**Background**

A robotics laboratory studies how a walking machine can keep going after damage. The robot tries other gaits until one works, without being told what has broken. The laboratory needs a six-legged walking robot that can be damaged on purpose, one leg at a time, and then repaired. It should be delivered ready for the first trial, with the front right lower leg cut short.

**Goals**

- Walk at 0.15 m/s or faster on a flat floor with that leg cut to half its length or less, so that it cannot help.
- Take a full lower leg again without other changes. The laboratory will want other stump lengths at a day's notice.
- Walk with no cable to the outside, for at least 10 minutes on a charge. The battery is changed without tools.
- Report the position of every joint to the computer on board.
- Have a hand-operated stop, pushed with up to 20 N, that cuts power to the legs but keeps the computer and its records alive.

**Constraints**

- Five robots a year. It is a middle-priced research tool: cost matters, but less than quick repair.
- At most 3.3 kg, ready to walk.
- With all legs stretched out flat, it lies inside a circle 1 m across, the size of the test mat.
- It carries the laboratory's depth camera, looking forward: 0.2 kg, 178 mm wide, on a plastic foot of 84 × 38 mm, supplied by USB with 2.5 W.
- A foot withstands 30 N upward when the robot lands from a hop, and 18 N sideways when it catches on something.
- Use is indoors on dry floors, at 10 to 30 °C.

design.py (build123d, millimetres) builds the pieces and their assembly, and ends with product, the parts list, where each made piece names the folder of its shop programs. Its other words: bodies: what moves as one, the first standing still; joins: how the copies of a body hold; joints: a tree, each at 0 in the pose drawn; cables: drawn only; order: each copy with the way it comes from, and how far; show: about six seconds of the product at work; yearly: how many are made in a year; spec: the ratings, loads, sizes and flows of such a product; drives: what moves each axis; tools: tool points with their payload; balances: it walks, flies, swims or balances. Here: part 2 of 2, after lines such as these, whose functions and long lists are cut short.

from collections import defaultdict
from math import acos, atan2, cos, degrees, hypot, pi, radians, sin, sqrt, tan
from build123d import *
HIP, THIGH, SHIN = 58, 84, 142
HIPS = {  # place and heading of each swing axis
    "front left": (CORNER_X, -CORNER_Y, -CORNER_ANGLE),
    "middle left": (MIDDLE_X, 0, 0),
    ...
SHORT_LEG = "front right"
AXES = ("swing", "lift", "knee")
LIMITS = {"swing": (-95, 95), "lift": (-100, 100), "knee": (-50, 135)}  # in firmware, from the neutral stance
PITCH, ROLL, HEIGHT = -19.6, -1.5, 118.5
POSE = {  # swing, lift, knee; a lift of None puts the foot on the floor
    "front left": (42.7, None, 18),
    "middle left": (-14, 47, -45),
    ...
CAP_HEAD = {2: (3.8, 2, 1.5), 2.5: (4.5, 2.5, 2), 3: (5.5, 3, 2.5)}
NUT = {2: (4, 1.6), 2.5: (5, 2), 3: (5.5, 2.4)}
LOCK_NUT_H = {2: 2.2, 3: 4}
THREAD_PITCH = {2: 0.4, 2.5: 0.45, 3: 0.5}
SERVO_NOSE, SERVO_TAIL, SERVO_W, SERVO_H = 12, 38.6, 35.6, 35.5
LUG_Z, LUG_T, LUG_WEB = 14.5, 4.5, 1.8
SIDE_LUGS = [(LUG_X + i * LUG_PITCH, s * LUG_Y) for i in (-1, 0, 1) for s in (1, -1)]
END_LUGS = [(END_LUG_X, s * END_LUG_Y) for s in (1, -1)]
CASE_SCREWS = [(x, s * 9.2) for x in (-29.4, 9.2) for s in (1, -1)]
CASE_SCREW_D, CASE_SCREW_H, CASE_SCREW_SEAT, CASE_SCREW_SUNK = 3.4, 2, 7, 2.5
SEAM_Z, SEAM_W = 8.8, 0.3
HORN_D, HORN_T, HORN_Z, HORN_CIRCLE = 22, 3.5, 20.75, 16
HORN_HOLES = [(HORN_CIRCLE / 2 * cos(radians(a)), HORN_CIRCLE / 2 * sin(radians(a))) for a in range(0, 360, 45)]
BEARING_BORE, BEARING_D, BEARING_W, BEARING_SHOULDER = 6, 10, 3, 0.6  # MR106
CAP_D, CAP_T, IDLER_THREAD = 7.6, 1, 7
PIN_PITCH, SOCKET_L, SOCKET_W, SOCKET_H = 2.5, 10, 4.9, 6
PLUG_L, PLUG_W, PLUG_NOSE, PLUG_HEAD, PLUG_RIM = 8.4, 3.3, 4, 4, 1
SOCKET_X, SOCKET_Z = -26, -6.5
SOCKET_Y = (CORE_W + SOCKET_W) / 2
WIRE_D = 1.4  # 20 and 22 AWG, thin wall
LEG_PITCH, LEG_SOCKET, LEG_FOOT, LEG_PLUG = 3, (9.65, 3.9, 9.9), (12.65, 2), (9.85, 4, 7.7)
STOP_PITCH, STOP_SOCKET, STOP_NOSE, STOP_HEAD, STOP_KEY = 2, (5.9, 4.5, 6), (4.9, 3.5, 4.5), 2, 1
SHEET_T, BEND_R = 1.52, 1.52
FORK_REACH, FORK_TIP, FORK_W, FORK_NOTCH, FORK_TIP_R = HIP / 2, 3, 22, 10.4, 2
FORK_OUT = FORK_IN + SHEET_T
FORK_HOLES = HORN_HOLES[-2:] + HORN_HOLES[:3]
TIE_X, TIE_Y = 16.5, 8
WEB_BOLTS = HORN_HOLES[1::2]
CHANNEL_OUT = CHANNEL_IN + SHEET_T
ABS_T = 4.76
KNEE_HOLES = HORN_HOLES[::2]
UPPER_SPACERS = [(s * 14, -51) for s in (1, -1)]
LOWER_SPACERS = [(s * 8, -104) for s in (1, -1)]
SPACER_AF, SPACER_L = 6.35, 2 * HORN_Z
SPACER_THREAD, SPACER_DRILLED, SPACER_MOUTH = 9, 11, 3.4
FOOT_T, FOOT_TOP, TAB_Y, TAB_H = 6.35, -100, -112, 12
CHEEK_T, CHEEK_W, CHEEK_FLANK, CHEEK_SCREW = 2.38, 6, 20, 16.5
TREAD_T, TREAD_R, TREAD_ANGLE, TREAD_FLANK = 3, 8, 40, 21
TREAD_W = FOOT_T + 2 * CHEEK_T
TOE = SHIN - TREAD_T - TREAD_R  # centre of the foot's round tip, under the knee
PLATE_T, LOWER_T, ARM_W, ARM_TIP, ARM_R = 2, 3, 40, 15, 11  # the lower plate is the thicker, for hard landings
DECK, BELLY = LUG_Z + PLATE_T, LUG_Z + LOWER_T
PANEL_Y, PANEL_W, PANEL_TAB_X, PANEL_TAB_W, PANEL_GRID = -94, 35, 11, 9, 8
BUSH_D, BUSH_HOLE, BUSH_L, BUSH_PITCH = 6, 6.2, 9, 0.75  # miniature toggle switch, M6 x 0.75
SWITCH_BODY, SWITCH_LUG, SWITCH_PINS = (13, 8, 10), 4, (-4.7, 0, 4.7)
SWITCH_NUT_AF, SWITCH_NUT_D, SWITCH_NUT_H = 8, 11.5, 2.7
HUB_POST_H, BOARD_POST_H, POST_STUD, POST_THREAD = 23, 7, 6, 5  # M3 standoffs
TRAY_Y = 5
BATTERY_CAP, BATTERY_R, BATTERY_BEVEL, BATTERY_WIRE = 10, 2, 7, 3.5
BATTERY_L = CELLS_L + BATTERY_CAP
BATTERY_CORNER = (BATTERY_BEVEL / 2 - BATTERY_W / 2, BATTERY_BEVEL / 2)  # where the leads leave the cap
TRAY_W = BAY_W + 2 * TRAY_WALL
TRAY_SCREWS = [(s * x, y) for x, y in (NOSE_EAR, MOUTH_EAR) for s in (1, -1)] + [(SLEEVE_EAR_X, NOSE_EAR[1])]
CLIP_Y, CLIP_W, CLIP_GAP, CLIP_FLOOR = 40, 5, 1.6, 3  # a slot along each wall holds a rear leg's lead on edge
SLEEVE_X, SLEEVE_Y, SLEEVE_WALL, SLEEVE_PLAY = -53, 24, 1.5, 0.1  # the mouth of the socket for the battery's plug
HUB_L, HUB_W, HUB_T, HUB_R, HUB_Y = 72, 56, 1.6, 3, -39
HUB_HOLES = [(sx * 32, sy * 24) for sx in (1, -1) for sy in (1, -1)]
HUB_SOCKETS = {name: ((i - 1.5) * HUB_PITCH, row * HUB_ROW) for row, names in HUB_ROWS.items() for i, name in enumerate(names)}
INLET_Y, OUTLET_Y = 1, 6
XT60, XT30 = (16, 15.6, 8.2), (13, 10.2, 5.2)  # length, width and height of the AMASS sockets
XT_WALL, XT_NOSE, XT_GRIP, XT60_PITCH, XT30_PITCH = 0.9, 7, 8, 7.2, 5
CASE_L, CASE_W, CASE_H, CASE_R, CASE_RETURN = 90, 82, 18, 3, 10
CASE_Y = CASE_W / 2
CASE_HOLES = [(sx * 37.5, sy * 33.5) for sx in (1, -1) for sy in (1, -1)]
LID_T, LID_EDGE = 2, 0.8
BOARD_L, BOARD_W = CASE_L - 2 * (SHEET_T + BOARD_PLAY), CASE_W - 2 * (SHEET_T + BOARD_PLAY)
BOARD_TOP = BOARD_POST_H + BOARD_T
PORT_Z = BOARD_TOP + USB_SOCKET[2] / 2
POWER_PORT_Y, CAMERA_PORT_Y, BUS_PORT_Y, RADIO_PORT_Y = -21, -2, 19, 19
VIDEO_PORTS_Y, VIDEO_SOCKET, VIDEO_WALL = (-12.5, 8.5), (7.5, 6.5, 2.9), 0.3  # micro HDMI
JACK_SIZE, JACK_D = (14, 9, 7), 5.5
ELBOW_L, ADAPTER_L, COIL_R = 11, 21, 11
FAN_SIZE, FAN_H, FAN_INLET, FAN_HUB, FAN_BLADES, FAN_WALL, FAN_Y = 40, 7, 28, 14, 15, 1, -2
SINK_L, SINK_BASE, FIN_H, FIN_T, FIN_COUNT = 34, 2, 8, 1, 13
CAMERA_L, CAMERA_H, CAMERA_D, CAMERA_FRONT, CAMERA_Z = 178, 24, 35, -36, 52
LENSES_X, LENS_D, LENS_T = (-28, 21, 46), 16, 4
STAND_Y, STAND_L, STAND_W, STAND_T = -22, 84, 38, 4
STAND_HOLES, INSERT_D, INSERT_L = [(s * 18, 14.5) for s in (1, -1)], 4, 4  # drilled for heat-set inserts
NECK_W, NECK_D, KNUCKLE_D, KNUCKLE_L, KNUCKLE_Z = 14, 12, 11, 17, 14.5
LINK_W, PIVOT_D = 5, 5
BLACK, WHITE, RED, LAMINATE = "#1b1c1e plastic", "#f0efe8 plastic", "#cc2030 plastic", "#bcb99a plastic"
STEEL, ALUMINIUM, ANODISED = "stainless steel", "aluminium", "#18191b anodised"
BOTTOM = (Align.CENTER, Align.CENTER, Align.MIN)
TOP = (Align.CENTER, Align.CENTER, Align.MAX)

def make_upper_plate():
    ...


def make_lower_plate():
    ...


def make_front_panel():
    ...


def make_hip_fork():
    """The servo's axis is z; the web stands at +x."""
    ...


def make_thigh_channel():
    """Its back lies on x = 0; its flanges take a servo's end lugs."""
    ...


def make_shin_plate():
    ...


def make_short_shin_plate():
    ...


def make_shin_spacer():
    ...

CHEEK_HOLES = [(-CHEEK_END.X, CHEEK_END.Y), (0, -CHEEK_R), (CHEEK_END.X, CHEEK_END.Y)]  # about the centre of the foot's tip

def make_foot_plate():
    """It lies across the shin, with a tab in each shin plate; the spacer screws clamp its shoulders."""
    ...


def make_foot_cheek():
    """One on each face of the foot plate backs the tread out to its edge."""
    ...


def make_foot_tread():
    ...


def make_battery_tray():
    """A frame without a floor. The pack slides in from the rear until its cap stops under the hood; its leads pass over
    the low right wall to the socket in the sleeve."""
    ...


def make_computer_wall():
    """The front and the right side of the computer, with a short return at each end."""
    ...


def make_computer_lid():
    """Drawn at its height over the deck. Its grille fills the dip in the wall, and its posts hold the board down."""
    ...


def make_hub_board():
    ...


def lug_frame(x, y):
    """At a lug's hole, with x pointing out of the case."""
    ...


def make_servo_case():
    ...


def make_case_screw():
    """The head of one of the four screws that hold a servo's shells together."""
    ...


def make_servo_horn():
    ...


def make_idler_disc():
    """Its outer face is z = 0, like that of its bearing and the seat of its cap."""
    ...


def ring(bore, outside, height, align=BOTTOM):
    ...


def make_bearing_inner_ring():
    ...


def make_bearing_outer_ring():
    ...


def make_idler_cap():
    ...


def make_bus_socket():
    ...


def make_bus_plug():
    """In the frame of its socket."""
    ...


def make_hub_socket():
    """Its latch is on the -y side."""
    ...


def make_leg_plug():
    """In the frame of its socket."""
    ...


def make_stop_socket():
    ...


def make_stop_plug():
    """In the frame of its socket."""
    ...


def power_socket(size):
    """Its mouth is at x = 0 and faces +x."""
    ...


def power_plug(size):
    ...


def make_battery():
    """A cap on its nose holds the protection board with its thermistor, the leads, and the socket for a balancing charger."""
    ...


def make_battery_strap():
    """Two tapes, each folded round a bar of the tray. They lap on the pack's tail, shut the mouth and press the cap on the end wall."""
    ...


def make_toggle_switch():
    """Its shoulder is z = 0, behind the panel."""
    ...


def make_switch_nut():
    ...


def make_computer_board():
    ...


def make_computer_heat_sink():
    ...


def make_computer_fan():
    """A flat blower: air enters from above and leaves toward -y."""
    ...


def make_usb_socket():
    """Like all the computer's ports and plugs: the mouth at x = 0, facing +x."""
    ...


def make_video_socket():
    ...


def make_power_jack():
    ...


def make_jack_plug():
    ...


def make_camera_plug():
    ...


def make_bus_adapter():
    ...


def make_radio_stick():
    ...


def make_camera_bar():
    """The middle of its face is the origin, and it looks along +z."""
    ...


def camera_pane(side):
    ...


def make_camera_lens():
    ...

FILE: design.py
def make_camera_stand():
    with BuildPart() as stand:
        with BuildSketch():
            RectangleRounded(STAND_L, STAND_W, 12)
        extrude(amount=STAND_T)
        fillet(stand.edges().group_by(Axis.Z)[-1], 2)
        Box(NECK_W, NECK_D, CAMERA_Z - CAMERA_H / 2 - DECK, align=BOTTOM)
        with BuildSketch(Plane.YZ):
            with Locations((0, KNUCKLE_Z)):
                Circle(KNUCKLE_D / 2)
            with Locations((0, STAND_T)):
                Trapezoid(NECK_D + 8, 4, 45, align=(Align.CENTER, Align.MIN))
        extrude(amount=NECK_W / 2, both=True)
        with Locations(Pos(0, 0, KNUCKLE_Z) * Rot(0, 90, 0)):
            Cylinder(KNUCKLE_D / 2 - 1, KNUCKLE_L)
            Cylinder(PIVOT_D / 2, KNUCKLE_L + 2)
        with BuildSketch(*[Plane.YZ.offset(s * (KNUCKLE_L / 2 + 1)) for s in (1, -1)]):  # the sockets in the pivot screw's heads
            with Locations((0, KNUCKLE_Z)):
                RegularPolygon(CAP_HEAD[3][2] / 2, 6, major_radius=False)
        extrude(amount=1, both=True, mode=Mode.SUBTRACT)
        with Locations(*[(x * LINK_W / 2, y * NECK_D / 2, KNUCKLE_Z - KNUCKLE_D / 2) for x in (1, -1) for y in (1, -1)]):  # the hinge's seams
            Box(2 * SEAM_W, 2, 2 * KNUCKLE_D, align=BOTTOM, mode=Mode.SUBTRACT)
        with Locations(*STAND_HOLES):
            Hole(INSERT_D / 2)
    return stand.part


def make_cable_tie():
    """A twisted wire tie through the two holes of a fork's arm, whose outer face is y = 0."""
    wire, inside, outside = 1.3, SHEET_T + 0.65, WIRE_D + 1.2
    with BuildPart() as tie:
        with BuildSketch(Plane.YZ):
            with Locations(((outside - inside) / 2, 0)):
                RectangleRounded(inside + outside + wire, 2 * TIE_Y + wire, wire + 0.3)
                RectangleRounded(inside + outside - wire, 2 * TIE_Y - wire, 0.3, mode=Mode.SUBTRACT)
        extrude(amount=wire / 2, both=True)
        with Locations(Pos(0, outside + 0.8, 0) * Rot(0, -130, 0)):  # its twisted ends
            Cylinder(1, 16, align=BOTTOM)
    return tie.part


def cap_screw(d, length):
    head_d, head_h, key = CAP_HEAD[d]
    with BuildPart() as screw:
        Cylinder(head_d / 2, head_h, align=BOTTOM)
        chamfer(screw.edges().group_by(Axis.Z)[-1], d / 12)
        Cylinder(d / 2, length, align=TOP)
        with BuildSketch(Plane.XY.offset(head_h)):
            RegularPolygon(key / 2, 6, major_radius=False)
        extrude(amount=-0.55 * head_h, mode=Mode.SUBTRACT)
    return screw.part


def button_screw(length):
    with BuildPart() as screw:
        Cylinder(5.7 / 2, 1.65, align=BOTTOM)
        fillet(screw.edges().group_by(Axis.Z)[-1], 1.4)
        Cylinder(3 / 2, length, align=TOP)
        with BuildSketch(Plane.XY.offset(1.65)):
            RegularPolygon(1, 6, major_radius=False)
        extrude(amount=-1, mode=Mode.SUBTRACT)
    return screw.part


def hex_nut(d):
    flats, height = NUT[d]
    with BuildPart() as nut:
        with BuildSketch():
            RegularPolygon(flats / 2, 6, major_radius=False)
        extrude(amount=height)
        Hole(d / 2)
    return nut.part


def lock_nut(d):
    with BuildPart() as nut:
        add(hex_nut(d))
        Cylinder(0.95 * NUT[d][0] / 2, LOCK_NUT_H[d], align=BOTTOM)
        Hole(d / 2)
    return nut.part


def standoff(height, stud=0):
    """Tapped M3 at the top, and below either tapped or with a stud."""
    with BuildPart() as post:
        with BuildSketch():
            RegularPolygon(NUT[3][0] / 2, 6, major_radius=False)
        extrude(amount=height)
        if stud:
            Cylinder(3 / 2, stud, align=TOP)
        else:
            Cylinder(3 / 2, POST_THREAD, align=BOTTOM, mode=Mode.SUBTRACT)
        with Locations((0, 0, height)):
            Hole(3 / 2, POST_THREAD)
    return post.part


def make_stud():
    with BuildPart() as stud:
        Cylinder(3 / 2, 14, align=TOP)
    return stud.part


# ======== Frames: x runs outward along the hip and the thigh, and the shin runs along -z

CHASSIS = Pos(0, 0, HEIGHT) * Rot(0, ROLL, 0) * Rot(PITCH, 0, 0)
ON_EDGE, TURNED, OVER = Rot(90, 0, 0), Rot(0, 0, 180), Rot(180, 0, 0)
X, Y, Z = Vector(1, 0, 0), Vector(0, 1, 0), Vector(0, 0, 1)


def leg_frames(leg, swing, lift, knee):
    x, y, heading = HIPS[leg]
    seat = CHASSIS * Pos(x, y) * Rot(0, 0, heading)
    hip = seat * Rot(0, 0, swing)
    thigh = hip * Pos(HIP, 0) * Rot(0, -lift, 0)
    return seat, hip, thigh, thigh * Pos(THIGH, 0) * Rot(0, -knee, 0)


def point(frame, spot=(0, 0, 0)):
    return (frame * Pos(spot)).position


def way(frame, vector):
    return (point(frame, vector) - frame.position).normalized()


def sole_height(shin):
    lean = way(shin, X).Z
    return point(shin, (0, 0, -TOE)).Z - (TREAD_R + TREAD_T) * sqrt(1 - lean**2) - TREAD_W / 2 * abs(lean)


def lift_for(leg, swing, knee, height=0):
    """The lift at which the sole stands so high over the floor."""
    low, high = -45, LIMITS["lift"][1]
    while high - low > 0.01:
        lift = (low + high) / 2
        low, high = (lift, high) if sole_height(leg_frames(leg, swing, lift, knee)[3]) < height else (low, lift)
    return round(high, 2)


STANCE = {leg: (swing, lift_for(leg, swing, knee) if lift is None else lift, knee) for leg, (swing, lift, knee) in POSE.items()}
FRAMES = {leg: leg_frames(leg, *angles) for leg, angles in STANCE.items()}

# ======== Copies, in the order of assembly

PLACES, BODIES = defaultdict(list), defaultdict(list, chassis=[])
JOINS, JOINTS, DRIVES, PLUGS, TIES = [], [], [], [], []  # the leads are plugged in and tied last


def copies(piece, body, *places):
    """Records copies of a piece on a body, and gives their names."""
    names = [f"{piece}-{len(PLACES[piece]) + i}" for i in range(1, len(places) + 1)]
    PLACES[piece] += places
    BODIES[body] += names
    return names


def put(names, frame=None, side=Z, travel=15):
    return {"put": names} if frame is None else {"put": names, "from": way(frame, side), "travel": travel}


def fit(piece, body, frame, spots=((0, 0),), travel=15):
    """The step that brings copies down the frame's z to their spots."""
    return put(copies(piece, body, *[frame * Pos(*spot) for spot in spots]), frame, Z, travel)


def subassembly(name, steps, frame=None, side=Z, travel=40):
    return [{"group": name, "steps": steps}, put(["@" + name], frame, side, travel)]


def join(step_or_names, other, how):
    names = step_or_names["put"] if isinstance(step_or_names, dict) else step_or_names
    JOINS.extend([name, other, how] for name in names)


def both_faces(frame, z):
    return [frame * Pos(0, 0, z), frame * OVER * Pos(0, 0, z)]


def socket_frame(servo, side):
    return servo * Pos(SOCKET_X, side * SOCKET_Y, SOCKET_Z) * Rot(0, 0, 90 + 90 * side)


def servo_steps(joint, case_frame, case_body, horn_frame, horn_body, lug_rows, plug_sides):
    """One servo with its idler, its lug nuts and its plugs."""
    case = copies("Servo case", case_body, case_frame)
    horn = copies("Servo horn", horn_body, horn_frame)
    seats = [socket_frame(case_frame, side) for side in (1, -1)]
    sockets = copies("Servo socket", case_body, *seats)
    heads = copies("Case screw", case_body, *[case_frame * Pos(x, y, CASE_SCREW_SUNK - SERVO_H / 2) * OVER for x, y in CASE_SCREWS])
    # Rated is a fifth of the 2.5 N m stall torque at 12 V, 0.3 A; peak and speed are those at the pack's 11.1 V
    DRIVES.append({"joint": joint, "by": case + horn, "rated": 0.5, "peak": 2.3, "speed": 300, "brake": False})
    far_case, far_horn = both_faces(case_frame, HORN_Z)[1], both_faces(horn_frame, HORN_Z)[1]
    disc = copies("Idler disc", horn_body, far_horn)
    outer, inner = copies("Bearing outer ring", horn_body, far_horn), copies("Bearing inner ring", case_body, far_case)
    join(outer, disc[0], "press")
    steps = [
        put(case + horn + sockets + heads),
        *subassembly(joint + " idler", [put(disc), put(outer + inner, far_horn)], far_case, Z, 10),
        fit("Idler cap", case_body, far_case),
        fit("Idler screw", case_body, far_case * Pos(0, 0, CAP_T)),
    ]
    for row in lug_rows:
        places = [case_frame * lug_frame(x, y) * Pos(0, 0, z) for x, y in row for z in (LUG_Z - LUG_WEB - NUT[2.5][1], LUG_WEB - LUG_Z)]
        nuts = copies("Lug nut", case_body, *places)
        join(nuts, case[0], "press")
        steps.append(put(nuts, places[0], X, 10))
    for side in plug_sides:
        seat, socket = seats[side < 0], sockets[side < 0]
        plug = copies("Bus plug", case_body, seat)
        join(plug, socket, "press")
        PLUGS.append({"put": plug, "path": [way(seat, Z) * (PLUG_NOSE + 0.5), way(seat, -Y) * 15]})
    return steps


def bolted_pair(piece, body, first, second, web):
    """Two brackets back to back, bolted up on a pin through both bores and against a square; the web frame's z points into the second."""
    return [
        put(copies(piece, body, first)),
        put(copies(piece, body, second), web),
        fit("Web screw", body, web * OVER * Pos(0, 0, SHEET_T), WEB_BOLTS),
        fit("Web nut", body, web * Pos(0, 0, SHEET_T), WEB_BOLTS),
    ]


def fork_screws(body, fork):
    return [fit("Fork screw", body, face, FORK_HOLES) for face in both_faces(fork, FORK_OUT)]


def foot_steps(body, across, shin_plate):
    """The foot is cemented into the horn side's shin plate; the other plate stays free to come off the knee."""
    toe = across * Pos(0, -TOE)
    sides = [toe * Pos(0, 0, FOOT_T / 2), toe * Rot(0, 180, 0) * Pos(0, 0, FOOT_T / 2)]
    foot, tread = copies("Foot plate", body, across), copies("Foot tread", body, toe)
    cheeks = [fit("Foot cheek", body, side) for side in sides]
    join(foot, shin_plate, "glue")
    join(foot + [cheek["put"][0] for cheek in cheeks], tread[0], "glue")
    bolts = [fit(piece, body, side * Pos(0, 0, CHEEK_T), CHEEK_HOLES, 20) for piece, side in zip(("Foot screw", "Foot nut"), sides)]
    return [put(foot), *cheeks, *bolts, put(tread, across, -Y)]


def shin_steps(leg, body, knee):
    """The knee frame has the servo's axis as z and the foot toward -y."""
    short = leg == SHORT_LEG
    plate = "Short shin plate" if short else "Shin plate"
    spots = UPPER_SPACERS if short else UPPER_SPACERS + LOWER_SPACERS
    horn_side, idler_side = knee * Pos(0, 0, HORN_Z), knee * Rot(0, 180, 0) * Pos(0, 0, HORN_Z)
    outside = Pos(0, 0, ABS_T)
    first = copies(plate, body, horn_side)
    half = [
        put(first),
        put(copies("Shin spacer", body, *[knee * Pos(x, y, -HORN_Z) * Rot(0, 0, 30) for x, y in spots]), knee, -Z),
        fit("Spacer screw", body, horn_side * outside, spots),
    ]
    if not short:
        half += subassembly(leg + " foot", foot_steps(body, knee * Rot(0, 90, 0), first[0]), knee, -Z, 60)
    steps = [*subassembly(leg + " shin", half, knee, Z, 60), fit(plate, body, idler_side)]
    steps += [fit("Stump screw" if short else "Knee screw", body, face * outside, KNEE_HOLES) for face in (horn_side, idler_side)]
    if short:
        return steps + [fit("Stud", body, idler_side * outside * Pos(0, 0, NUT[3][1] + 0.3), spots, 20), fit("Nut", body, idler_side * outside, spots)]
    return steps + [fit("Spacer screw", body, idler_side * outside, spots)]


def front_side(leg):
    """The side of the leg, along its y, on which its lead runs."""
    return -1 if HIPS[leg][0] > 0 else 1


def leg_steps(leg):
    seat, hip, thigh, shin = FRAMES[leg]
    hip_body, thigh_body, shin_body = (f"{leg} {link}" for link in ("hip", "thigh", "shin"))
    lift_fork, lift_servo = hip * Pos(HIP, 0) * ON_EDGE * TURNED, thigh * ON_EDGE * TURNED
    knee_servo, middle = thigh * Pos(THIGH, 0) * ON_EDGE, thigh * Pos(THIGH / 2, 0)
    steps = bolted_pair("Thigh channel", thigh_body, middle * ON_EDGE, middle * ON_EDGE * TURNED, middle * Rot(0, 90, 0))
    for axis, case, horn, horn_body in (("lift", lift_servo, lift_fork, hip_body), ("knee", knee_servo, shin * ON_EDGE, shin_body)):
        servo = servo_steps(f"{leg} {axis}", case, thigh_body, horn, horn_body, [END_LUGS], (1, -1) if axis == "lift" else (-1,))
        steps += subassembly(f"{leg} {axis} servo", servo, case, X, 20)
        steps += [fit("Lug screw", thigh_body, face, END_LUGS) for face in both_faces(case, CHANNEL_OUT)]
    steps += shin_steps(leg, shin_body, shin * ON_EDGE)
    forks = bolted_pair("Hip fork", hip_body, hip, lift_fork, hip * Pos(FORK_REACH, 0) * Rot(0, 90, 0))
    steps += subassembly(leg + " forks", forks, hip, -X) + fork_screws(hip_body, lift_fork)
    tie = copies("Cable tie", hip_body, hip * Rot(90 - 90 * front_side(leg), 0, 0) * Pos(HIP - TIE_X, FORK_OUT))
    join(tie, forks[1]["put"][0], "tie")
    for axis, angle, on, moves, frame, about in zip(AXES, STANCE[leg], ("chassis", hip_body, thigh_body), (hip_body, thigh_body, shin_body), (hip, thigh, shin), (Z, -Y, -Y)):
        JOINTS.append({"name": f"{leg} {axis}", "type": "hinge", "on": on, "moves": moves, "at": frame.position, "axis": way(frame, about),
                       "range": [round(limit - angle, 2) for limit in LIMITS[axis]]})
    TIES.append({"put": tie, "in_place": "tied"})
    return subassembly(leg + " leg", steps, hip, X) + fork_screws(hip_body, hip)


HUB_FOOT = CHASSIS * Pos(0, HUB_Y, -LUG_Z)
HUB = HUB_FOOT * Pos(0, 0, HUB_POST_H + HUB_T) * OVER
HUB_SEATS = {name: HUB * Pos(x, y, HUB_T) * Rot(0, 0, 180 * (y < 0)) for name, (x, y) in HUB_SOCKETS.items()}  # latches inward
# Three kinds of connector, shrouded and keyed: no plug enters a socket of another kind, and the six legs' sockets are wired alike
HUB_CONNECTORS = dict.fromkeys(HIPS, ("Hub socket", "Leg plug")) | {"switch": ("Stop socket", "Stop plug"), "bus": ("Bus socket", "Bus plug")}
BATTERY_INLET = HUB * Pos(-HUB_L / 2, INLET_Y, HUB_T + XT60[2] / 2) * TURNED
SUPPLY_OUTLET = HUB * Pos(HUB_L / 2, OUTLET_Y, HUB_T + XT30[2] / 2)
TRAY = CHASSIS * Pos(0, TRAY_Y, -LUG_Z)
TRAY_SOCKET = TRAY * Pos(SLEEVE_X, SLEEVE_Y, LUG_Z) * Rot(0, 0, 90) * ON_EDGE * OVER  # its bevelled minus side is down
PANEL = CHASSIS * Pos(0, PANEL_Y + ABS_T / 2) * ON_EDGE
COMPUTER = CHASSIS * Pos(0, CASE_Y, DECK)
FAN = COMPUTER * Pos(0, FAN_Y + FAN_SIZE / 2, BOARD_TOP)
POWER_PORT = COMPUTER * Pos(BOARD_L / 2, POWER_PORT_Y, BOARD_TOP + JACK_SIZE[2] / 2)
JACK_PLUG = POWER_PORT * Rot(35, 0, 0)  # its elbow turned down toward the deck
CAMERA_PORT, BUS_PORT = (COMPUTER * Pos(BOARD_L / 2, y, PORT_Z) for y in (CAMERA_PORT_Y, BUS_PORT_Y))
RADIO_PORT = COMPUTER * Pos(-BOARD_L / 2, RADIO_PORT_Y, PORT_Z) * TURNED
ADAPTER_SEAT = BUS_PORT * Pos(ADAPTER_L, 0) * Rot(0, 90, 0)
CAMERA, STAND = CHASSIS * Pos(0, CAMERA_FRONT, CAMERA_Z) * ON_EDGE, CHASSIS * Pos(0, STAND_Y, DECK)


def plugged(piece, socket, frame, side=Z, travel=12):
    plug = copies(piece, "chassis", frame)
    join(plug, socket, "press")
    return put(plug, frame, side, travel)


def hub_steps():
    """The hub slides in on its posts through the right waist; its plugs and its fuse face the hatch."""
    board = copies("Hub board", "chassis", HUB)
    sockets = [copies(HUB_CONNECTORS[name][0], "chassis", seat)[0] for name, seat in HUB_SEATS.items()]
    power = copies("Battery socket", "chassis", BATTERY_INLET) + copies("Supply socket", "chassis", SUPPLY_OUTLET)
    join(sockets + power, board[0], "solder")
    posts = copies("Hub post", "chassis", *[HUB_FOOT * Pos(x, y) for x, y in HUB_HOLES])
    hub = [put(board), put(sockets + power, HUB), put(posts, HUB), fit("Hub screw", "chassis", HUB * OVER, HUB_HOLES)]
    PLUGS.extend(plugged(HUB_CONNECTORS[name][1], socket, seat, travel=30) for socket, (name, seat) in zip(sockets, HUB_SEATS.items()))
    PLUGS.extend([plugged("Supply plug", power[1], SUPPLY_OUTLET, X, 50), plugged("Battery plug", power[0], BATTERY_INLET, X, 50)])
    return [
        {"group": "hub", "steps": hub}, {"put": ["@hub"], "path": [way(CHASSIS, -Y) * 9, way(CHASSIS, -X) * 100]},
        fit("Hub screw", "chassis", HUB_FOOT * OVER * Pos(0, 0, LOWER_T), HUB_HOLES),
    ]


def deck_steps():
    """The computer and the camera, on the upper plate."""
    usb = copies("USB socket", "chassis", CAMERA_PORT, BUS_PORT, RADIO_PORT)
    jack = copies("Power jack", "chassis", POWER_PORT)
    video = copies("Video socket", "chassis", *[COMPUTER * Pos(BOARD_L / 2, y, BOARD_TOP + VIDEO_SOCKET[2] / 2) for y in VIDEO_PORTS_Y])
    computer = copies("Computer board", "chassis", COMPUTER * Pos(0, 0, BOARD_POST_H)) + copies("Computer heat sink", "chassis", COMPUTER * Pos(0, FAN_Y - SINK_L / 2, BOARD_TOP))
    computer += copies("Computer fan", "chassis", FAN)
    camera = copies("Camera bar", "chassis", CAMERA) + copies("Camera stand", "chassis", STAND)
    camera += copies("Projector pane", "chassis", CAMERA) + copies("Sensor pane", "chassis", CAMERA)
    camera += copies("Camera lens", "chassis", *[CAMERA * Pos(x, 0, -0.3) for x in LENSES_X])
    adapter = copies("Bus adapter", "chassis", BUS_PORT) + copies("Adapter socket", "chassis", ADAPTER_SEAT)
    join(adapter[:1], usb[1], "press")
    join(usb + jack + video, computer[0], "solder")
    join(computer[1:], computer[0], "glue")
    inserts = copies("Camera insert", "chassis", *[STAND * Pos(x, y) * OVER for x, y in STAND_HOLES])
    join(inserts, camera[1], "press")  # knurled and melted in
    return [
        put(computer + usb + jack + video, COMPUTER),
        fit("Computer wall", "chassis", COMPUTER, travel=25),
        fit("Computer lid", "chassis", COMPUTER, travel=25),
        fit("Lid screw", "chassis", COMPUTER * Pos(0, 0, CASE_H + LID_T), CASE_HOLES, 30),
        *subassembly("camera", [put(camera), put(inserts, STAND, -Z)], CHASSIS, -Y, 60),
        put(copies("Camera screw", "chassis", *[STAND * Pos(x, y, -PLATE_T) * OVER for x, y in STAND_HOLES]), STAND, -Z, 45),
        put(adapter, BUS_PORT, X),
        plugged("Bus plug", adapter[1], ADAPTER_SEAT),
        plugged("Camera plug", usb[0], CAMERA_PORT, X),
        plugged("Radio stick", usb[2], RADIO_PORT, X),
        plugged("Jack plug", jack[0], JACK_PLUG, X),
    ]


def lug_screws(face):
    piece, z = (("Lug screw", DECK), ("Belly screw", BELLY))[face]
    return put(copies(piece, "chassis", *[both_faces(FRAMES[leg][0], z)[face] * Pos(x, y) for leg in HIPS for x, y in SIDE_LUGS]), CHASSIS, (Z, -Z)[face])


def belly_steps():
    """The lower plate with the battery's tray."""
    plate, tray = copies("Lower plate", "chassis", CHASSIS * Pos(0, 0, -BELLY)), copies("Battery tray", "chassis", TRAY)
    inserts = copies("Tray insert", "chassis", *[TRAY * Pos(x, y) * OVER for x, y in TRAY_SCREWS])
    socket = copies("Tray socket", "chassis", TRAY_SOCKET)
    join(inserts, tray[0], "press")  # knurled and melted in
    join(socket, tray[0], "glue")
    return [
        put(plate),
        *subassembly("tray", [put(tray), put(inserts, TRAY, -Z), put(socket, TRAY_SOCKET, X, 25)], TRAY),
        fit("Tray screw", "chassis", TRAY * Pos(0, 0, -LOWER_T) * OVER, [(x, -y) for x, y in TRAY_SCREWS]),
    ]


def battery_steps():
    """Last of all, with every lead in place: the pack slides in at the rear notch, plug first, and is plugged in at the right waist."""
    battery, strap = copies("Battery", "chassis", TRAY), copies("Battery strap", "chassis", TRAY)
    join(battery + ["Battery tray-1"], strap[0], "tie")  # hook and loop
    return [
        put(battery, TRAY, Y, BATTERY_L),
        {"put": strap, "in_place": "tied"},
        plugged("Battery plug", "Tray socket-1", TRAY_SOCKET, X),
    ]


def chassis_steps():
    steps = [put(copies("Upper plate", "chassis", CHASSIS * Pos(0, 0, LUG_Z)))]
    for leg, (seat, hip, _, _) in FRAMES.items():
        servo = servo_steps(f"{leg} swing", seat, "chassis", hip, f"{leg} hip", [SIDE_LUGS[::2], SIDE_LUGS[1::2]], (front_side(leg),))
        steps += subassembly(f"{leg} swing servo", servo, CHASSIS, -Z)
    panel = [put(copies("Front panel", "chassis", PANEL)), put(copies("Toggle switch", "chassis", PANEL), PANEL, -Z, 25), fit("Switch nut", "chassis", PANEL * Pos(0, 0, ABS_T))]
    return [
        *steps,
        lug_screws(0),
        fit("Computer post", "chassis", COMPUTER, CASE_HOLES),
        fit("Post nut", "chassis", COMPUTER * OVER * Pos(0, 0, PLATE_T), CASE_HOLES),
        *subassembly("panel", panel, CHASSIS, -Z),
        *subassembly("belly", belly_steps(), CHASSIS, -Z),
        lug_screws(1),
    ]


# Computer, camera, hub, battery and leads go on after the legs, and each comes off again by itself.
# For a swing servo the legs and the lower plate come off; the lug nuts stay in their slots.
ORDER = chassis_steps() + [step for leg in HIPS for step in leg_steps(leg)] + deck_steps() + hub_steps() + PLUGS + TIES + battery_steps()

# ======== Cables


def station(body, frame, spot, heading, across=(0, 0, 0)):
    """A point that a cable passes; the wires of a lead lie side by side, "across" apart."""
    return body, point(frame, spot), way(frame, heading), point(frame, across) - frame.position


def leaving(body, seat, height=SOCKET_H + PLUG_HEAD, pitch=PIN_PITCH):
    return station(body, seat, (0, 0, height), Z, (pitch, 0, 0))


def backward(stations):
    return [(body, spot, -heading, across) for body, spot, heading, across in reversed(stations)]


def on_edge(first, second):
    """The station half way between two, at which a lead stands on edge as it turns over."""
    (body, a, u, p), (_, b, v, q) = first, second
    heading = (6 * (b - a).normalized() - u - v).normalized()
    return body, (a + b) / 2 + (u - v) * (b - a).length / 8, heading, heading.cross(p + q).normalized() * LAY


def cable(stations, d=WIRE_D, finish=BLACK, wires=(-1, 0, 1), twist=None):
    """The wires of one lead, side by side. Three-pin leads are wired pin to pin: 1 (at a socket's -x) ground, 2 supply, 3 data.
    One whose outer wires would change places takes a half twist before the station numbered "twist"."""
    rows = [stations[0]]
    for body, spot, heading, across in stations[1:]:
        rows.append((body, spot, heading, across if across.dot(rows[-1][3]) >= 0 else -across))
    if twist and rows[-1][3].dot(stations[-1][3]) < 0:
        rows[twist:] = [on_edge(rows[twist - 1], rows[twist]), *[(body, spot, heading, -across) for body, spot, heading, across in rows[twist:]]]
    return [{"d": d, "finish": finish, "through": [[body, spot + across * i, heading] for body, spot, heading, across in rows]} for i in wires]


LAY = WIRE_D + 0.1  # wires side by side
HIP_LOOP = 94  # length of lead that is free over the swing axis; the end of the range takes 88


def from_servo(body, servo, side):
    """Out of a servo's plug and from under its lugs."""
    return [leaving(body, socket_frame(servo, side)), station(body, servo, (SOCKET_X, side * (SOCKET_Y + 5), 8.5), (0, side, 0), (PIN_PITCH - 0.4, 0, 0))]


def hip_lead(leg):
    """From the swing servo round the hip, through the tie and over the thigh to the lift servo."""
    seat, hip, thigh, _ = FRAMES[leg]
    side, (swing, lift, _) = front_side(leg), STANCE[leg]
    start = from_servo("chassis", seat, side)
    tie = station(f"{leg} hip", hip, (HIP - TIE_X, side * (FORK_OUT + 1.2), 0), (1, 0.35 * side, 0.2), (0, 0, LAY))
    before = station(f"{leg} hip", hip, (FORK_REACH, side * (FORK_OUT + 3), 1), (1, -0.3 * side, -0.2), (0, 0, LAY))
    a, b = start[-1][1], before[1]
    chord = (b - a).length
    outward = ((a + b) / 2 - hip.position).normalized()
    rise = way(seat, Z) * (-0.6 if abs(swing) > 30 else 0.6)
    bow = (outward + rise).normalized() * 0.43 * sqrt(HIP_LOOP**2 - chord**2)
    loop = ("chassis", (a + b) / 2 + bow, (b - a).normalized(), bow.normalized() * LAY)
    half_way = hip * Pos(HIP, 0) * Rot(0, -lift / 2, 0)
    over = station(f"{leg} thigh", half_way, (2, side * (FORK_OUT + 5), 15), (0.8, -0.2 * side, 1), (-LAY * 0.8, 0, LAY * 0.6))
    top = [station(f"{leg} thigh", thigh, (20, 2, 32), (0.3, -1, 0), (LAY, 0, 0))] if side > 0 else [station(f"{leg} thigh", thigh, (18, -17, 29), (0.8, 0.8, 0), (-LAY * 0.7, LAY * 0.7, 0))]
    return cable([*start, loop, before, tie, over, *top, *backward(from_servo(f"{leg} thigh", thigh * ON_EDGE * TURNED, -1))], twist=2)


def knee_lead(leg):
    """Along the thigh's underside, between the lugs, from the lift servo to the knee servo."""
    body, thigh = f"{leg} thigh", FRAMES[leg][2]
    ends = (socket_frame(thigh * ON_EDGE * TURNED, 1), socket_frame(thigh * Pos(THIGH, 0) * ON_EDGE, -1))
    run = [station(body, thigh, (THIGH / 2 + s * (THIGH / 2 + SOCKET_X - 5.5), -8.8, -SOCKET_Y), X, (-PIN_PITCH, 0, LAY)) for s in (-1, 1)]
    middle = station(body, thigh, (THIGH / 2, -8.8, -SOCKET_Y), X, (0, 0, LAY))
    return cable([leaving(body, ends[0]), run[0], middle, run[1], *backward([leaving(body, ends[1])])])


CLIP_LINE, CLIP_Z = (TRAY_W + CLIP_GAP) / 2, CLIP_FLOOR + 1.5 * LAY - LUG_Z
FLAT, ON_END = (1, 0, 0), (0, 0, 1)

HUB_ROUTES = {  # between the plates, for the left legs: place and heading of each point, and how the wires lie
    "front": [((21, -69, -14.5), (0, -1, 0), FLAT), ((22, -83, -4), (0.1, -1, 1), FLAT), ((23, -97, 7), (0.1, -1, 0.4), FLAT)],
    "middle": [((22.5, -8.5, -15), (0.4, 1, 0), (1, -0.4, 0)), ((36, -3, -8), (1, 0, 0.6), (0, 1, 0)), ((52, -11, 7), (1, -0.5, 0.4), (0.5, 1, 0))],
    "rear": [
        ((9, -8.5, -15), (0.5, 1, 0), (1, -0.5, 0)), ((20.5, -1, -10.5), (0.8, 1, 0.4), (0.2, -0.3, 1)),
        *[((CLIP_LINE, TRAY_Y + y, CLIP_Z), (0, 1, 0), ON_END) for y in (0, CLIP_Y + CLIP_W)],
        ((31, 66, -2), (0.8, 1, 0.8), (-0.5, 0.1, 0.5)), ((42, 79, 7), (1, 1, 0.4), (-1, 1, 0)),
    ],
}


def hub_lead(leg):
    """From the hub, along the swing servo's side under its lugs, to the splice with the hip lead. That lies just behind
    the servo's plug, in which both leads are drawn to end"""
    seat, side = FRAMES[leg][0], front_side(leg)
    route = [on_chassis((-side * x, y, z), (-side * u, v, w), Vector(-side * a, b, c).normalized() * LAY) for (x, y, z), (u, v, w), (a, b, c) in HUB_ROUTES[leg.split()[0]]]
    beside = station("chassis", seat, (SOCKET_X - 7, side * SOCKET_Y, 9), X, (1.5, LAY, 0))
    start = leaving("chassis", HUB_SEATS[leg], LEG_SOCKET[2] + LEG_PLUG[2], LEG_PITCH)
    return cable([start, *route, beside, *backward([leaving("chassis", socket_frame(seat, side))])], twist=-3)


def on_chassis(spot, heading, across=(0, 0, 0)):
    return station("chassis", CHASSIS, spot, heading, across)


def power_wire(pole, stations, d=4.2):
    """Silicone wire of 12 AWG, or the pack's own 14 AWG; plus is the upper one."""
    return cable(stations, d, RED if pole > 0 else BLACK, (0,))


def battery_lead(pole):
    """From the cap's corner over the tray's wall, back along the pack and round into its plug."""
    (x, y), z, r = BATTERY_CORNER, LUG_Z + pole * XT60_PITCH / 2, 3 * BATTERY_WIRE
    centre, plug_y = Vector(x, y, z) + Vector(-1, 1).normalized() * r, SLEEVE_Y + XT_GRIP
    run = centre.X - r
    turns = [((x, y, z), (-1, -1, 0)), (centre - Y * r, -X), (centre - X * r, Y), ((run, plug_y, z), Y), (((run + SLEEVE_X) / 2, plug_y + (run - SLEEVE_X) / 2, z), -X)]
    plug = station("chassis", TRAY_SOCKET, (XT_GRIP, -pole * XT60_PITCH / 2, 0), -X)
    return power_wire(pole, [*(station("chassis", TRAY, *turn) for turn in turns), plug], BATTERY_WIRE)


def main_lead(pole):
    """From the tray's socket past the middle servo's tail, and through the right front waist to the hub."""
    bow = (-64, -28, 4) if pole > 0 else (-59, -21, -1)
    return power_wire(pole, [
        station("chassis", TRAY_SOCKET, (-XT60[0], -pole * XT60_PITCH / 2, 0), -X), on_chassis(bow, -Y),
        station("chassis", BATTERY_INLET, (XT_GRIP, -pole * XT60_PITCH / 2, 0), -X),
    ])


def coil(turns):
    """Spare bus lead, wound round the adapter behind its white plug; a station at each quarter turn, from the top."""
    frames = [ADAPTER_SEAT * Pos(0, 0, -1.2 * i) * Rot(0, 0, -90 * i) for i in range(round(4 * turns) + 1)]
    return [station("chassis", frame, (-COIL_R, 0, 0), Y, (0, 0, LAY)) for frame in frames]


# Rail 1: 11.1 V from the battery, whose own board cuts it off at 3.0 V a cell, 35 A or 60 C; battery leads to the tray's socket,
#   main leads to the hub board and its 30 A blade fuse. Pulling the battery's plug turns all off.
# Rail 2, servos: rail 1 switched by three MOSFETs, which the toggle switch or a break in its lead turns off as the stop;
#   25 A with all stalled. The switch's lead ends in a two-pin JST PH plug, the only one on the robot.
#   Each leg takes 1 A walking and 4.2 A with three servos stalled. It has a resettable fuse that holds 5 A (2920L500/16),
#   a Micro-Fit connector of 7 A and a hub lead of 20 AWG (ground, 11.1 V, data), spliced to the hip lead at the swing servo.
#   The servos' sockets bear 3 A and their 22 AWG leads 5 A: the swing servo's plug takes 1.4 A, the hip lead to the lift servo
#   2.8 A, and the knee lead from there to the knee servo 1.4 A. Each servo holds its own driver and encoder and has no brake.
# Rail 3, computer: rail 1 through a resettable fuse of 1.5 A and the red supply lead, 0.8 A; it stays live at a stop.
# Rail 4, USB: 5 V 1.5 A from the computer for its fan (fan lead), the camera (its own cable), the radio stick and the bus adapter,
#   whose bus lead joins the hub's data line.
CABLES = [wire for leg in HIPS for lead in (hub_lead, hip_lead, knee_lead) for wire in lead(leg)]
CABLES += [wire for pole in (1, -1) for lead in (battery_lead, main_lead) for wire in lead(pole)]
CABLES += cable([  # supply lead, two cores in one jacket
    station("chassis", SUPPLY_OUTLET, (XT_GRIP, 0, 0), X), on_chassis((63, -33, 15), (0, 1, 0.7)), on_chassis((56, -14, 19.2), (-0.4, 1, 0)),
    station("chassis", JACK_PLUG, (ELBOW_L, -ELBOW_L, 0), Y),
], 4, RED, (0,))
CABLES += cable([  # stop switch
    leaving("chassis", HUB_SEATS["switch"], STOP_SOCKET[2] + STOP_HEAD, STOP_PITCH), on_chassis((-2.5, -71, -8.5), (0.5, -1, 0), (PIN_PITCH, 0, 0)),
    station("chassis", PANEL, (SWITCH_PINS[2] / 2, -1, -SWITCH_BODY[2] - SWITCH_LUG / 2), Y, (SWITCH_PINS[2], 0, 0)),
], wires=(-0.5, 0.5))
CABLES += cable([  # bus lead
    leaving("chassis", ADAPTER_SEAT), on_chassis((80, 51, 33), (-0.6, -0.6, 0.6), (LAY * 0.7, 0, LAY * 0.7)), *coil(2.25),
    on_chassis((51, 54, 8), (-0.3, -1, -0.5), (LAY, 0, 0)), on_chassis((49, 10, -7), (0, -1, -0.1), (LAY, 0, 0)), on_chassis((43, -26, -8), (-0.4, -1, 0), (LAY, 0, 0)),
    on_chassis((26, -46, -8), (-1, -0.5, 0), (LAY * 0.5, -LAY * 0.9, 0)), on_chassis((9, -56, -8), (-0.6, -1, 0), (LAY, 0, 0)), *backward([leaving("chassis", HUB_SEATS["bus"])]),
], twist=-5)
CABLES += cable([  # camera cable
    station("chassis", CAMERA, (0, 0, -CAMERA_D), -Z), on_chassis((14, 24, 43), (0.8, 0.6, -0.1)), on_chassis((40, 36, 43), (1, 0.2, 0)),
    station("chassis", CAMERA_PORT, (ELBOW_L - 1, 0, 4), -Z),
], 3.2, wires=(0,))
CABLES += cable([  # fan lead
    station("chassis", FAN, (FAN_SIZE / 2, -10, FAN_H / 2), X, (0, 1, 0)), station("chassis", FAN, (FAN_SIZE / 2 + 4, -10, 0), -Z, (0, 1, 0)),
], 0.9, wires=(0, 1))


# A foot is down for six beats of ten, so that three always stand round the centre of mass, 25 or more from their triangle's sides.
# The weight asks 0.5 N m r.m.s. of the hardest-worked servos and 0.9 N m at most; no joint turns over 250 degrees a second.
BEATS, BEATS_DOWN, BEAT = 10, 6, 0.07
STRIDE, STEP_HEIGHT = 76, 12  # 76 mm in six beats make 0.18 m/s
FOOTFALLS = {  # in the middle of the stride; the feet land in this order, two beats apart
    "middle left": (215, 10), "middle right": (-177, -95), "rear left": (170, 210), "front left": (131, -181), "rear right": (-191, 124),
}
STUMP, STUMP_WAVE = (10, 30, 70), (10, 10, 24)  # swing, lift and knee of the short leg, and how far they wave
FIRST_STEPS = ("middle left", "rear left", "rear right", "front left", "middle right")


def angles_for(leg, toe):
    """Swing, lift and knee that bring the centre of the foot's tip to a point."""
    x, y, z = point(FRAMES[leg][0].inverse(), toe)
    out = hypot(x, y) - HIP
    bend = acos((out**2 + z**2 - THIGH**2 - TOE**2) / (2 * THIGH * TOE))
    return degrees(atan2(y, x)), degrees(atan2(z, out) + atan2(TOE * sin(bend), THIGH + TOE * cos(bend))), 90 - degrees(bend)


def joint_values(leg, angles):
    return {f"{leg} {axis}": round(angle - drawn, 1) for axis, angle, drawn in zip(AXES, angles, STANCE[leg])}


def foot_at(leg, x, y, height):
    """Joint values that hold the sole so high over a spot of the floor."""
    z = height + TREAD_R + TREAD_T
    z += height - sole_height(leg_frames(leg, *angles_for(leg, (x, y, z)))[3])
    return joint_values(leg, angles_for(leg, (x, y, z)))


def footprint(leg, beat):
    """x, y and height of a foot at a beat of the cycle."""
    (x, y), since = FOOTFALLS[leg], (beat - 2 * list(FOOTFALLS).index(leg)) % BEATS
    back, swung = min(since / BEATS_DOWN, 1), max(since - BEATS_DOWN, 0) / (BEATS - BEATS_DOWN)
    return x, y + STRIDE * (back - swung - 0.5), STEP_HEIGHT * sin(pi * swung)


def stump_at(beat):
    return joint_values(SHORT_LEG, [middle + wave * sin(2 * pi * beat / BEATS) for middle, wave in zip(STUMP, STUMP_WAVE)])


def gait_phase(beat):
    return {joint: value for leg in FOOTFALLS for joint, value in foot_at(leg, *footprint(leg, beat)).items()} | stump_at(beat)


def first_step(leg):
    """Up and half way, then to its place at the cycle's start."""
    placed_foot = foot_at(leg, *footprint(leg, 0))
    swing, _, knee = (drawn + turn / 2 for drawn, turn in zip(STANCE[leg], placed_foot.values()))
    return [joint_values(leg, (swing, lift_for(leg, swing, knee, 3 * STEP_HEIGHT), knee)), placed_foot]


OPENING = [move for leg in FIRST_STEPS for move in first_step(leg)]
CYCLE = [gait_phase(beat) for beat in range(1, BEATS + 1)]
SHOW = [
    {"move": stump_at(0), "seconds": 0.4},
    *({"move": move, "seconds": 0.3, "steady": True} for move in OPENING),
    *({"move": move, "seconds": BEAT, "steady": True} for move in 5 * CYCLE),
]


def placed(piece, shape):
    return [place * shape for place in PLACES[piece]]


if __name__ == "__main__":
    assembly = Compound(children=[
        *placed("Lower plate", make_lower_plate()),  # Lower plate
        *placed("Upper plate", make_upper_plate()),  # Upper plate
        *placed("Front panel", make_front_panel()),  # Front panel
        *placed("Hip fork", make_hip_fork()),  # Hip fork
        *placed("Thigh channel", make_thigh_channel()),  # Thigh channel
        *placed("Shin plate", make_shin_plate()),  # Shin plate
        *placed("Short shin plate", make_short_shin_plate()),  # Short shin plate
        *placed("Shin spacer", make_shin_spacer()),  # Shin spacer
        *placed("Foot plate", make_foot_plate()),  # Foot plate
        *placed("Foot cheek", make_foot_cheek()),  # Foot cheek
        *placed("Foot tread", make_foot_tread()),  # Foot tread
        *placed("Computer wall", make_computer_wall()),  # Computer wall
        *placed("Computer lid", make_computer_lid()),  # Computer lid
        *placed("Hub board", make_hub_board()),  # Hub board
        *placed("Battery tray", make_battery_tray()),  # Battery tray
        *placed("Servo case", make_servo_case()),  # Servo case
        *placed("Servo horn", make_servo_horn()),  # Servo horn
        *placed("Case screw", make_case_screw()),  # Case screw
        *placed("Servo socket", make_bus_socket()),  # Servo socket
        *placed("Idler disc", make_idler_disc()),  # Idler disc
        *placed("Bearing outer ring", make_bearing_outer_ring()),  # Bearing outer ring
        *placed("Bearing inner ring", make_bearing_inner_ring()),  # Bearing inner ring
        *placed("Idler cap", make_idler_cap()),  # Idler cap
        *placed("Bus plug", make_bus_plug()),  # Bus plug
        *placed("Hub socket", make_hub_socket()),  # Hub socket
        *placed("Leg plug", make_leg_plug()),  # Leg plug
        *placed("Bus socket", make_bus_socket()),  # Bus socket
        *placed("Stop socket", make_stop_socket()),  # Stop socket
        *placed("Stop plug", make_stop_plug()),  # Stop plug
        *placed("Battery socket", power_socket(XT60)),  # Battery socket
        *placed("Tray socket", power_socket(XT60)),  # Tray socket
        *placed("Battery plug", power_plug(XT60)),  # Battery plug
        *placed("Supply socket", power_socket(XT30)),  # Supply socket
        *placed("Supply plug", power_plug(XT30)),  # Supply plug
        *placed("Battery", make_battery()),  # Battery
        *placed("Battery strap", make_battery_strap()),  # Battery strap
        *placed("Toggle switch", make_toggle_switch()),  # Toggle switch
        *placed("Switch nut", make_switch_nut()),  # Switch nut
        *placed("Computer board", make_computer_board()),  # Computer board
        *placed("Computer heat sink", make_computer_heat_sink()),  # Computer heat sink
        *placed("Computer fan", make_computer_fan()),  # Computer fan
        *placed("USB socket", make_usb_socket()),  # USB socket
        *placed("Video socket", make_video_socket()),  # Video socket
        *placed("Power jack", make_power_jack()),  # Power jack
        *placed("Jack plug", make_jack_plug()),  # Jack plug
        *placed("Camera plug", make_camera_plug()),  # Camera plug
        *placed("Bus adapter", make_bus_adapter()),  # Bus adapter
        *placed("Adapter socket", make_bus_socket()),  # Adapter socket
        *placed("Radio stick", make_radio_stick()),  # Radio stick
        *placed("Camera bar", make_camera_bar()),  # Camera bar
        *placed("Camera stand", make_camera_stand()),  # Camera stand
        *placed("Projector pane", camera_pane(-1)),  # Projector pane
        *placed("Sensor pane", camera_pane(1)),  # Sensor pane
        *placed("Camera lens", make_camera_lens()),  # Camera lens
        *placed("Cable tie", make_cable_tie()),  # Cable tie
        *placed("Hub post", standoff(HUB_POST_H)),  # Hub post
        *placed("Computer post", standoff(BOARD_POST_H, POST_STUD)),  # Computer post
        *placed("Fork screw", cap_screw(2, 4)),  # Fork screw
        *placed("Web screw", cap_screw(2, 6)),  # Web screw
        *placed("Knee screw", cap_screw(2, 8)),  # Knee screw
        *placed("Stump screw", cap_screw(2, 8)),  # Stump screw
        *placed("Foot screw", cap_screw(2, 14)),  # Foot screw
        *placed("Lug screw", cap_screw(2.5, 6)),  # Lug screw
        *placed("Belly screw", cap_screw(2.5, 8)),  # Belly screw
        *placed("Idler screw", cap_screw(3, 10)),  # Idler screw
        *placed("Spacer screw", cap_screw(3, 10)),  # Spacer screw
        *placed("Hub screw", cap_screw(3, 6)),  # Hub screw
        *placed("Tray screw", cap_screw(3, 6)),  # Tray screw
        *placed("Camera screw", cap_screw(3, 6)),  # Camera screw
        *placed("Lid screw", button_screw(16)),  # Lid screw
        *placed("Stud", make_stud()),  # Stud
        *placed("Camera insert", ring(3, INSERT_D, INSERT_L, TOP)),  # Camera insert
        *placed("Tray insert", ring(3, INSERT_D, INSERT_L, TOP)),  # Tray insert
        *placed("Web nut", lock_nut(2)),  # Web nut
        *placed("Foot nut", lock_nut(2)),  # Foot nut
        *placed("Post nut", lock_nut(3)),  # Post nut
        *placed("Lug nut", hex_nut(2.5)),  # Lug nut
        *placed("Nut", hex_nut(3)),  # Nut
    ])


def made(folder, material, finish):
    return {"folder": folder, "material": material, "finish": finish}


def bought(name, material, finish, grams, **more):
    return {"bought": name, "material": material, "finish": finish, "grams": grams, **more}


def tapped(d, x, y, z0, z1):
    return {"male": False, "d": d, "pitch": THREAD_PITCH[d], "from": [x, y, z0], "to": [x, y, z1]}


def horn_threads(face):
    return [tapped(2, x, y, face, face - HORN_T) for x, y in HORN_HOLES]


SERVO = "Dynamixel MX-28T bus servo 12 V 1.4 A, 193:1 gearbox, 12-bit absolute encoder, driver built in"
IDLER_BEARING = "ball bearing MR106ZZ 6x10x3"
COMPUTER_UNIT = "single-board computer 9 to 15 V 6 W, with heat sink and blower fan"
BATTERY_UNIT = "lithium polymer battery 3S 11.1 V 2200 mAh 25C with 30 A protection board, thermistor and balance socket"
CAMERA_UNIT = "Xtion depth camera, USB 5 V 2.5 W"
ADAPTER_UNIT = "USB to half-duplex servo bus adapter 5 V"

product = {
    "name": "Six-legged damage-recovery walking robot",
    "yearly": 5,
    "pieces": {
        "Lower plate": made("lower_plate", "phenolic laminate", LAMINATE),
        "Upper plate": made("upper_plate", "phenolic laminate", LAMINATE),
        "Front panel": made("front_panel", "ABS", BLACK),
        "Hip fork": made("hip_fork", "aluminium 5052-H32", ALUMINIUM),
        "Thigh channel": made("thigh_channel", "aluminium 5052-H32", ANODISED),
        "Shin plate": made("shin_plate", "ABS", BLACK),
        "Short shin plate": made("short_shin_plate", "ABS", BLACK),
        "Shin spacer": {**made("shin_spacer", "aluminium 6061-T6", ANODISED),
                        "threads": [tapped(3, 0, 0, 0, SPACER_THREAD), tapped(3, 0, 0, SPACER_L, SPACER_L - SPACER_THREAD)]},
        "Foot plate": made("foot_plate", "ABS", BLACK),
        "Foot cheek": made("foot_cheek", "ABS", BLACK),
        "Foot tread": made("foot_tread", "rubber", "black rubber"),
        "Computer wall": made("computer_wall", "aluminium 5052-H32", ALUMINIUM),
        "Computer lid": made("computer_lid", "PA12", BLACK),
        "Hub board": made("hub_board", "FR4", "green plastic"),
        "Battery tray": made("battery_tray", "PA12", BLACK),
        "Servo case": bought(SERVO, "PA6-GF30", "#25282b plastic", 66.6, threads=[tapped(3, 0, 0, BEARING_W - HORN_Z, BEARING_W - HORN_Z + IDLER_THREAD)]),
        "Servo horn": bought(SERVO, "aluminium 6061-T6", ALUMINIUM, 4.6, threads=horn_threads(HORN_Z)),
        "Case screw": bought(SERVO, "stainless steel 304", STEEL, 0.1),
        "Servo socket": bought(SERVO, "PA6", WHITE, 0.2),
        "Idler disc": bought("idler disc HN07-I101", "aluminium 6061-T6", ALUMINIUM, 2.6, threads=horn_threads(0)),
        "Bearing outer ring": bought(IDLER_BEARING, "bearing steel 100Cr6", STEEL, 0.4),
        "Bearing inner ring": bought(IDLER_BEARING, "bearing steel 100Cr6", STEEL, 0.3),
        "Idler cap": bought("flanged bush for idler HN07-I101", "aluminium 6061-T6", "grey paint", 0.3),
        "Bus plug": bought("Molex 5264 plug, 3 pins, friction lock", "PA6", WHITE, 0.3),
        "Hub socket": bought("Molex Micro-Fit 3.0 socket 43650-0315, 3 pins, 7 A", "PA6", BLACK, 0.8),
        "Leg plug": bought("Molex Micro-Fit 3.0 plug 43645-0300, 3 pins, 7 A", "PA6", BLACK, 0.7),
        "Bus socket": bought("Molex 5267 socket, 3 pins", "PA6", WHITE, 0.3),
        "Stop socket": bought("JST PH socket B2B-PH-K, 2 pins", "PA6", WHITE, 0.1),
        "Stop plug": bought("JST PH plug PHR-2, 2 pins", "PA6", WHITE, 0.1),
        "Battery socket": bought("XT60PW connector socket 30 A", "PA6", "#e0c040 plastic", 4),
        "Tray socket": bought("XT60 connector socket 30 A", "PA6", "#e0c040 plastic", 4),
        "Battery plug": bought("XT60 connector plug 30 A", "PA6", "#e0c040 plastic", 4),
        "Supply socket": bought("XT30PW connector socket 15 A", "PA6", "#e0c040 plastic", 1.5),
        "Supply plug": bought("XT30 connector plug 15 A", "PA6", "#e0c040 plastic", 1.5),
        "Battery": bought(BATTERY_UNIT, "PVC", "#30343c plastic", 190),  # 180 g of cells and leads, and the cap
        "Battery strap": bought("pair of rubber-faced hook and loop tapes 16 x 90", "fabric", "black fabric", 2),
        "Toggle switch": bought("miniature toggle switch 28 V 3 A", "stainless steel 304", "chrome", 4,
                                threads=[{"male": True, "d": BUSH_D, "pitch": BUSH_PITCH, "from": [0, 0, 0], "to": [0, 0, BUSH_L]}]),
        "Switch nut": bought("flanged panel nut M6x0.75", "brass C360", "chrome", 0.8,
                             threads=[{"male": False, "d": BUSH_D, "pitch": BUSH_PITCH, "from": [0, 0, 0], "to": [0, 0, SWITCH_NUT_H]}]),
        "Computer board": bought(COMPUTER_UNIT, "FR4", "#1c4a2c plastic", 32),
        "Computer heat sink": bought(COMPUTER_UNIT, "aluminium 6063-T6", ANODISED, 18),
        "Computer fan": bought(COMPUTER_UNIT, "PBT-GF30", BLACK, 8),
        "USB socket": bought(COMPUTER_UNIT, "stainless steel 304", STEEL, 1.5),
        "Video socket": bought(COMPUTER_UNIT, "stainless steel 304", STEEL, 0.3),
        "Power jack": bought(COMPUTER_UNIT, "PA6", BLACK, 1.5),
        "Jack plug": bought("angled DC plug 5.5 x 2.1", "PVC", BLACK, 3),
        "Camera plug": bought("angled USB type A plug", "PVC", BLACK, 4),
        "Bus adapter": bought(ADAPTER_UNIT, "ABS", BLACK, 4),
        "Adapter socket": bought(ADAPTER_UNIT, "PA6", WHITE, 0.3),
        "Radio stick": bought("USB wireless network stick 5 V", "ABS", "#7d9be0 plastic", 3),
        "Camera bar": bought(CAMERA_UNIT, "ABS", "#2c2e30 plastic", 140),
        "Camera stand": bought(CAMERA_UNIT, "ABS", "#2c2e30 plastic", 45),
        "Projector pane": bought(CAMERA_UNIT, "acrylic", "#4c4c4e plastic", 1),
        "Sensor pane": bought(CAMERA_UNIT, "acrylic", "#70747c plastic", 1),
        "Camera lens": bought(CAMERA_UNIT, "glass", "#1f3a3e plastic", 1),
        "Cable tie": bought("coated wire twist tie", "PVC", BLACK, 0.2),
        "Hub post": bought(f"hexagon standoff M3 x {HUB_POST_H}, tapped at both ends", "aluminium 6061-T6", ALUMINIUM, 1.2,
                           threads=[tapped(3, 0, 0, 0, POST_THREAD), tapped(3, 0, 0, HUB_POST_H, HUB_POST_H - POST_THREAD)]),
        "Computer post": bought("hexagon standoff M3 x 7 with a stud", "free-cutting steel 11SMnPb30", "zinc steel", 1.6,
                                threads=[tapped(3, 0, 0, BOARD_POST_H, BOARD_POST_H - POST_THREAD), {**tapped(3, 0, 0, 0, -POST_STUD), "male": True}]),
        # Screws and studs without a lock nut are bought with a nylon locking patch, as liquid threadlocker crazes ABS
        "Fork screw": {"bought": "ISO4762 M2x4", "finish": STEEL},
        "Web screw": {"bought": "ISO4762 M2x6", "finish": STEEL},
        "Knee screw": {"bought": "ISO4762 M2x8", "finish": STEEL},
        "Stump screw": {"bought": "ISO4762 M2x8", "finish": "blackened steel"},
        "Foot screw": {"bought": "ISO4762 M2x14", "finish": "blackened steel"},
        "Lug screw": {"bought": "ISO4762 M2.5x6", "finish": STEEL},
        "Belly screw": {"bought": "ISO4762 M2.5x8", "finish": STEEL},
        "Idler screw": {"bought": "ISO4762 M3x10", "finish": STEEL},
        "Spacer screw": {"bought": "ISO4762 M3x10", "finish": "blackened steel"},
        "Hub screw": {"bought": "ISO4762 M3x6", "finish": STEEL},
        "Tray screw": {"bought": "ISO4762 M3x6", "finish": STEEL},
        "Camera screw": {"bought": "ISO4762 M3x6", "finish": STEEL},
        "Lid screw": {"bought": "ISO7380 M3x16", "finish": STEEL},
        "Stud": {"bought": "ROD M3x14", "finish": "blackened steel"},
        "Camera insert": {"bought": "INSERT M3x4"},
        "Tray insert": {"bought": "INSERT M3x4"},
        "Web nut": {"bought": "ISO10511 M2", "finish": STEEL},
        "Foot nut": {"bought": "ISO10511 M2", "finish": "blackened steel"},
        "Post nut": {"bought": "ISO10511 M3", "finish": STEEL},
        "Lug nut": {"bought": "ISO4032 M2.5", "finish": STEEL},
        "Nut": {"bought": "ISO4032 M3", "finish": STEEL},
    },
    "bodies": BODIES,
    "joins": JOINS,
    "joints": JOINTS,  # neighbouring legs can reach each other; the gait keeps them apart
    "drives": DRIVES,
    "tools": [
        {"on": "Upper plate-1", "at": STAND.position, "payload_kg": 0.2},
        # A foot holds nothing, but bears up to half the robot, 14 N
        *[{"on": f"Foot plate-{i}", "at": point(foot, (0, -SHIN)), "payload_kg": 0} for i, foot in enumerate(PLACES["Foot plate"], 1)],
    ],
    "balances": True,
    "cables": CABLES,
    "order": ORDER,
    "show": SHOW,
    "spec": {
        "grams": 2900,
        "volts": 11.1,
        "loads": [
            {"on": "Foot plate-1", "newtons": 30, "way": [0, 0, 1]},  # landing from a hop: twice the 14 N of a three-footed stance
            {"on": "Foot plate-1", "newtons": 18, "way": [0, 1, 0]},  # a foot caught, with the swing servo stalled
        ],
    },
}
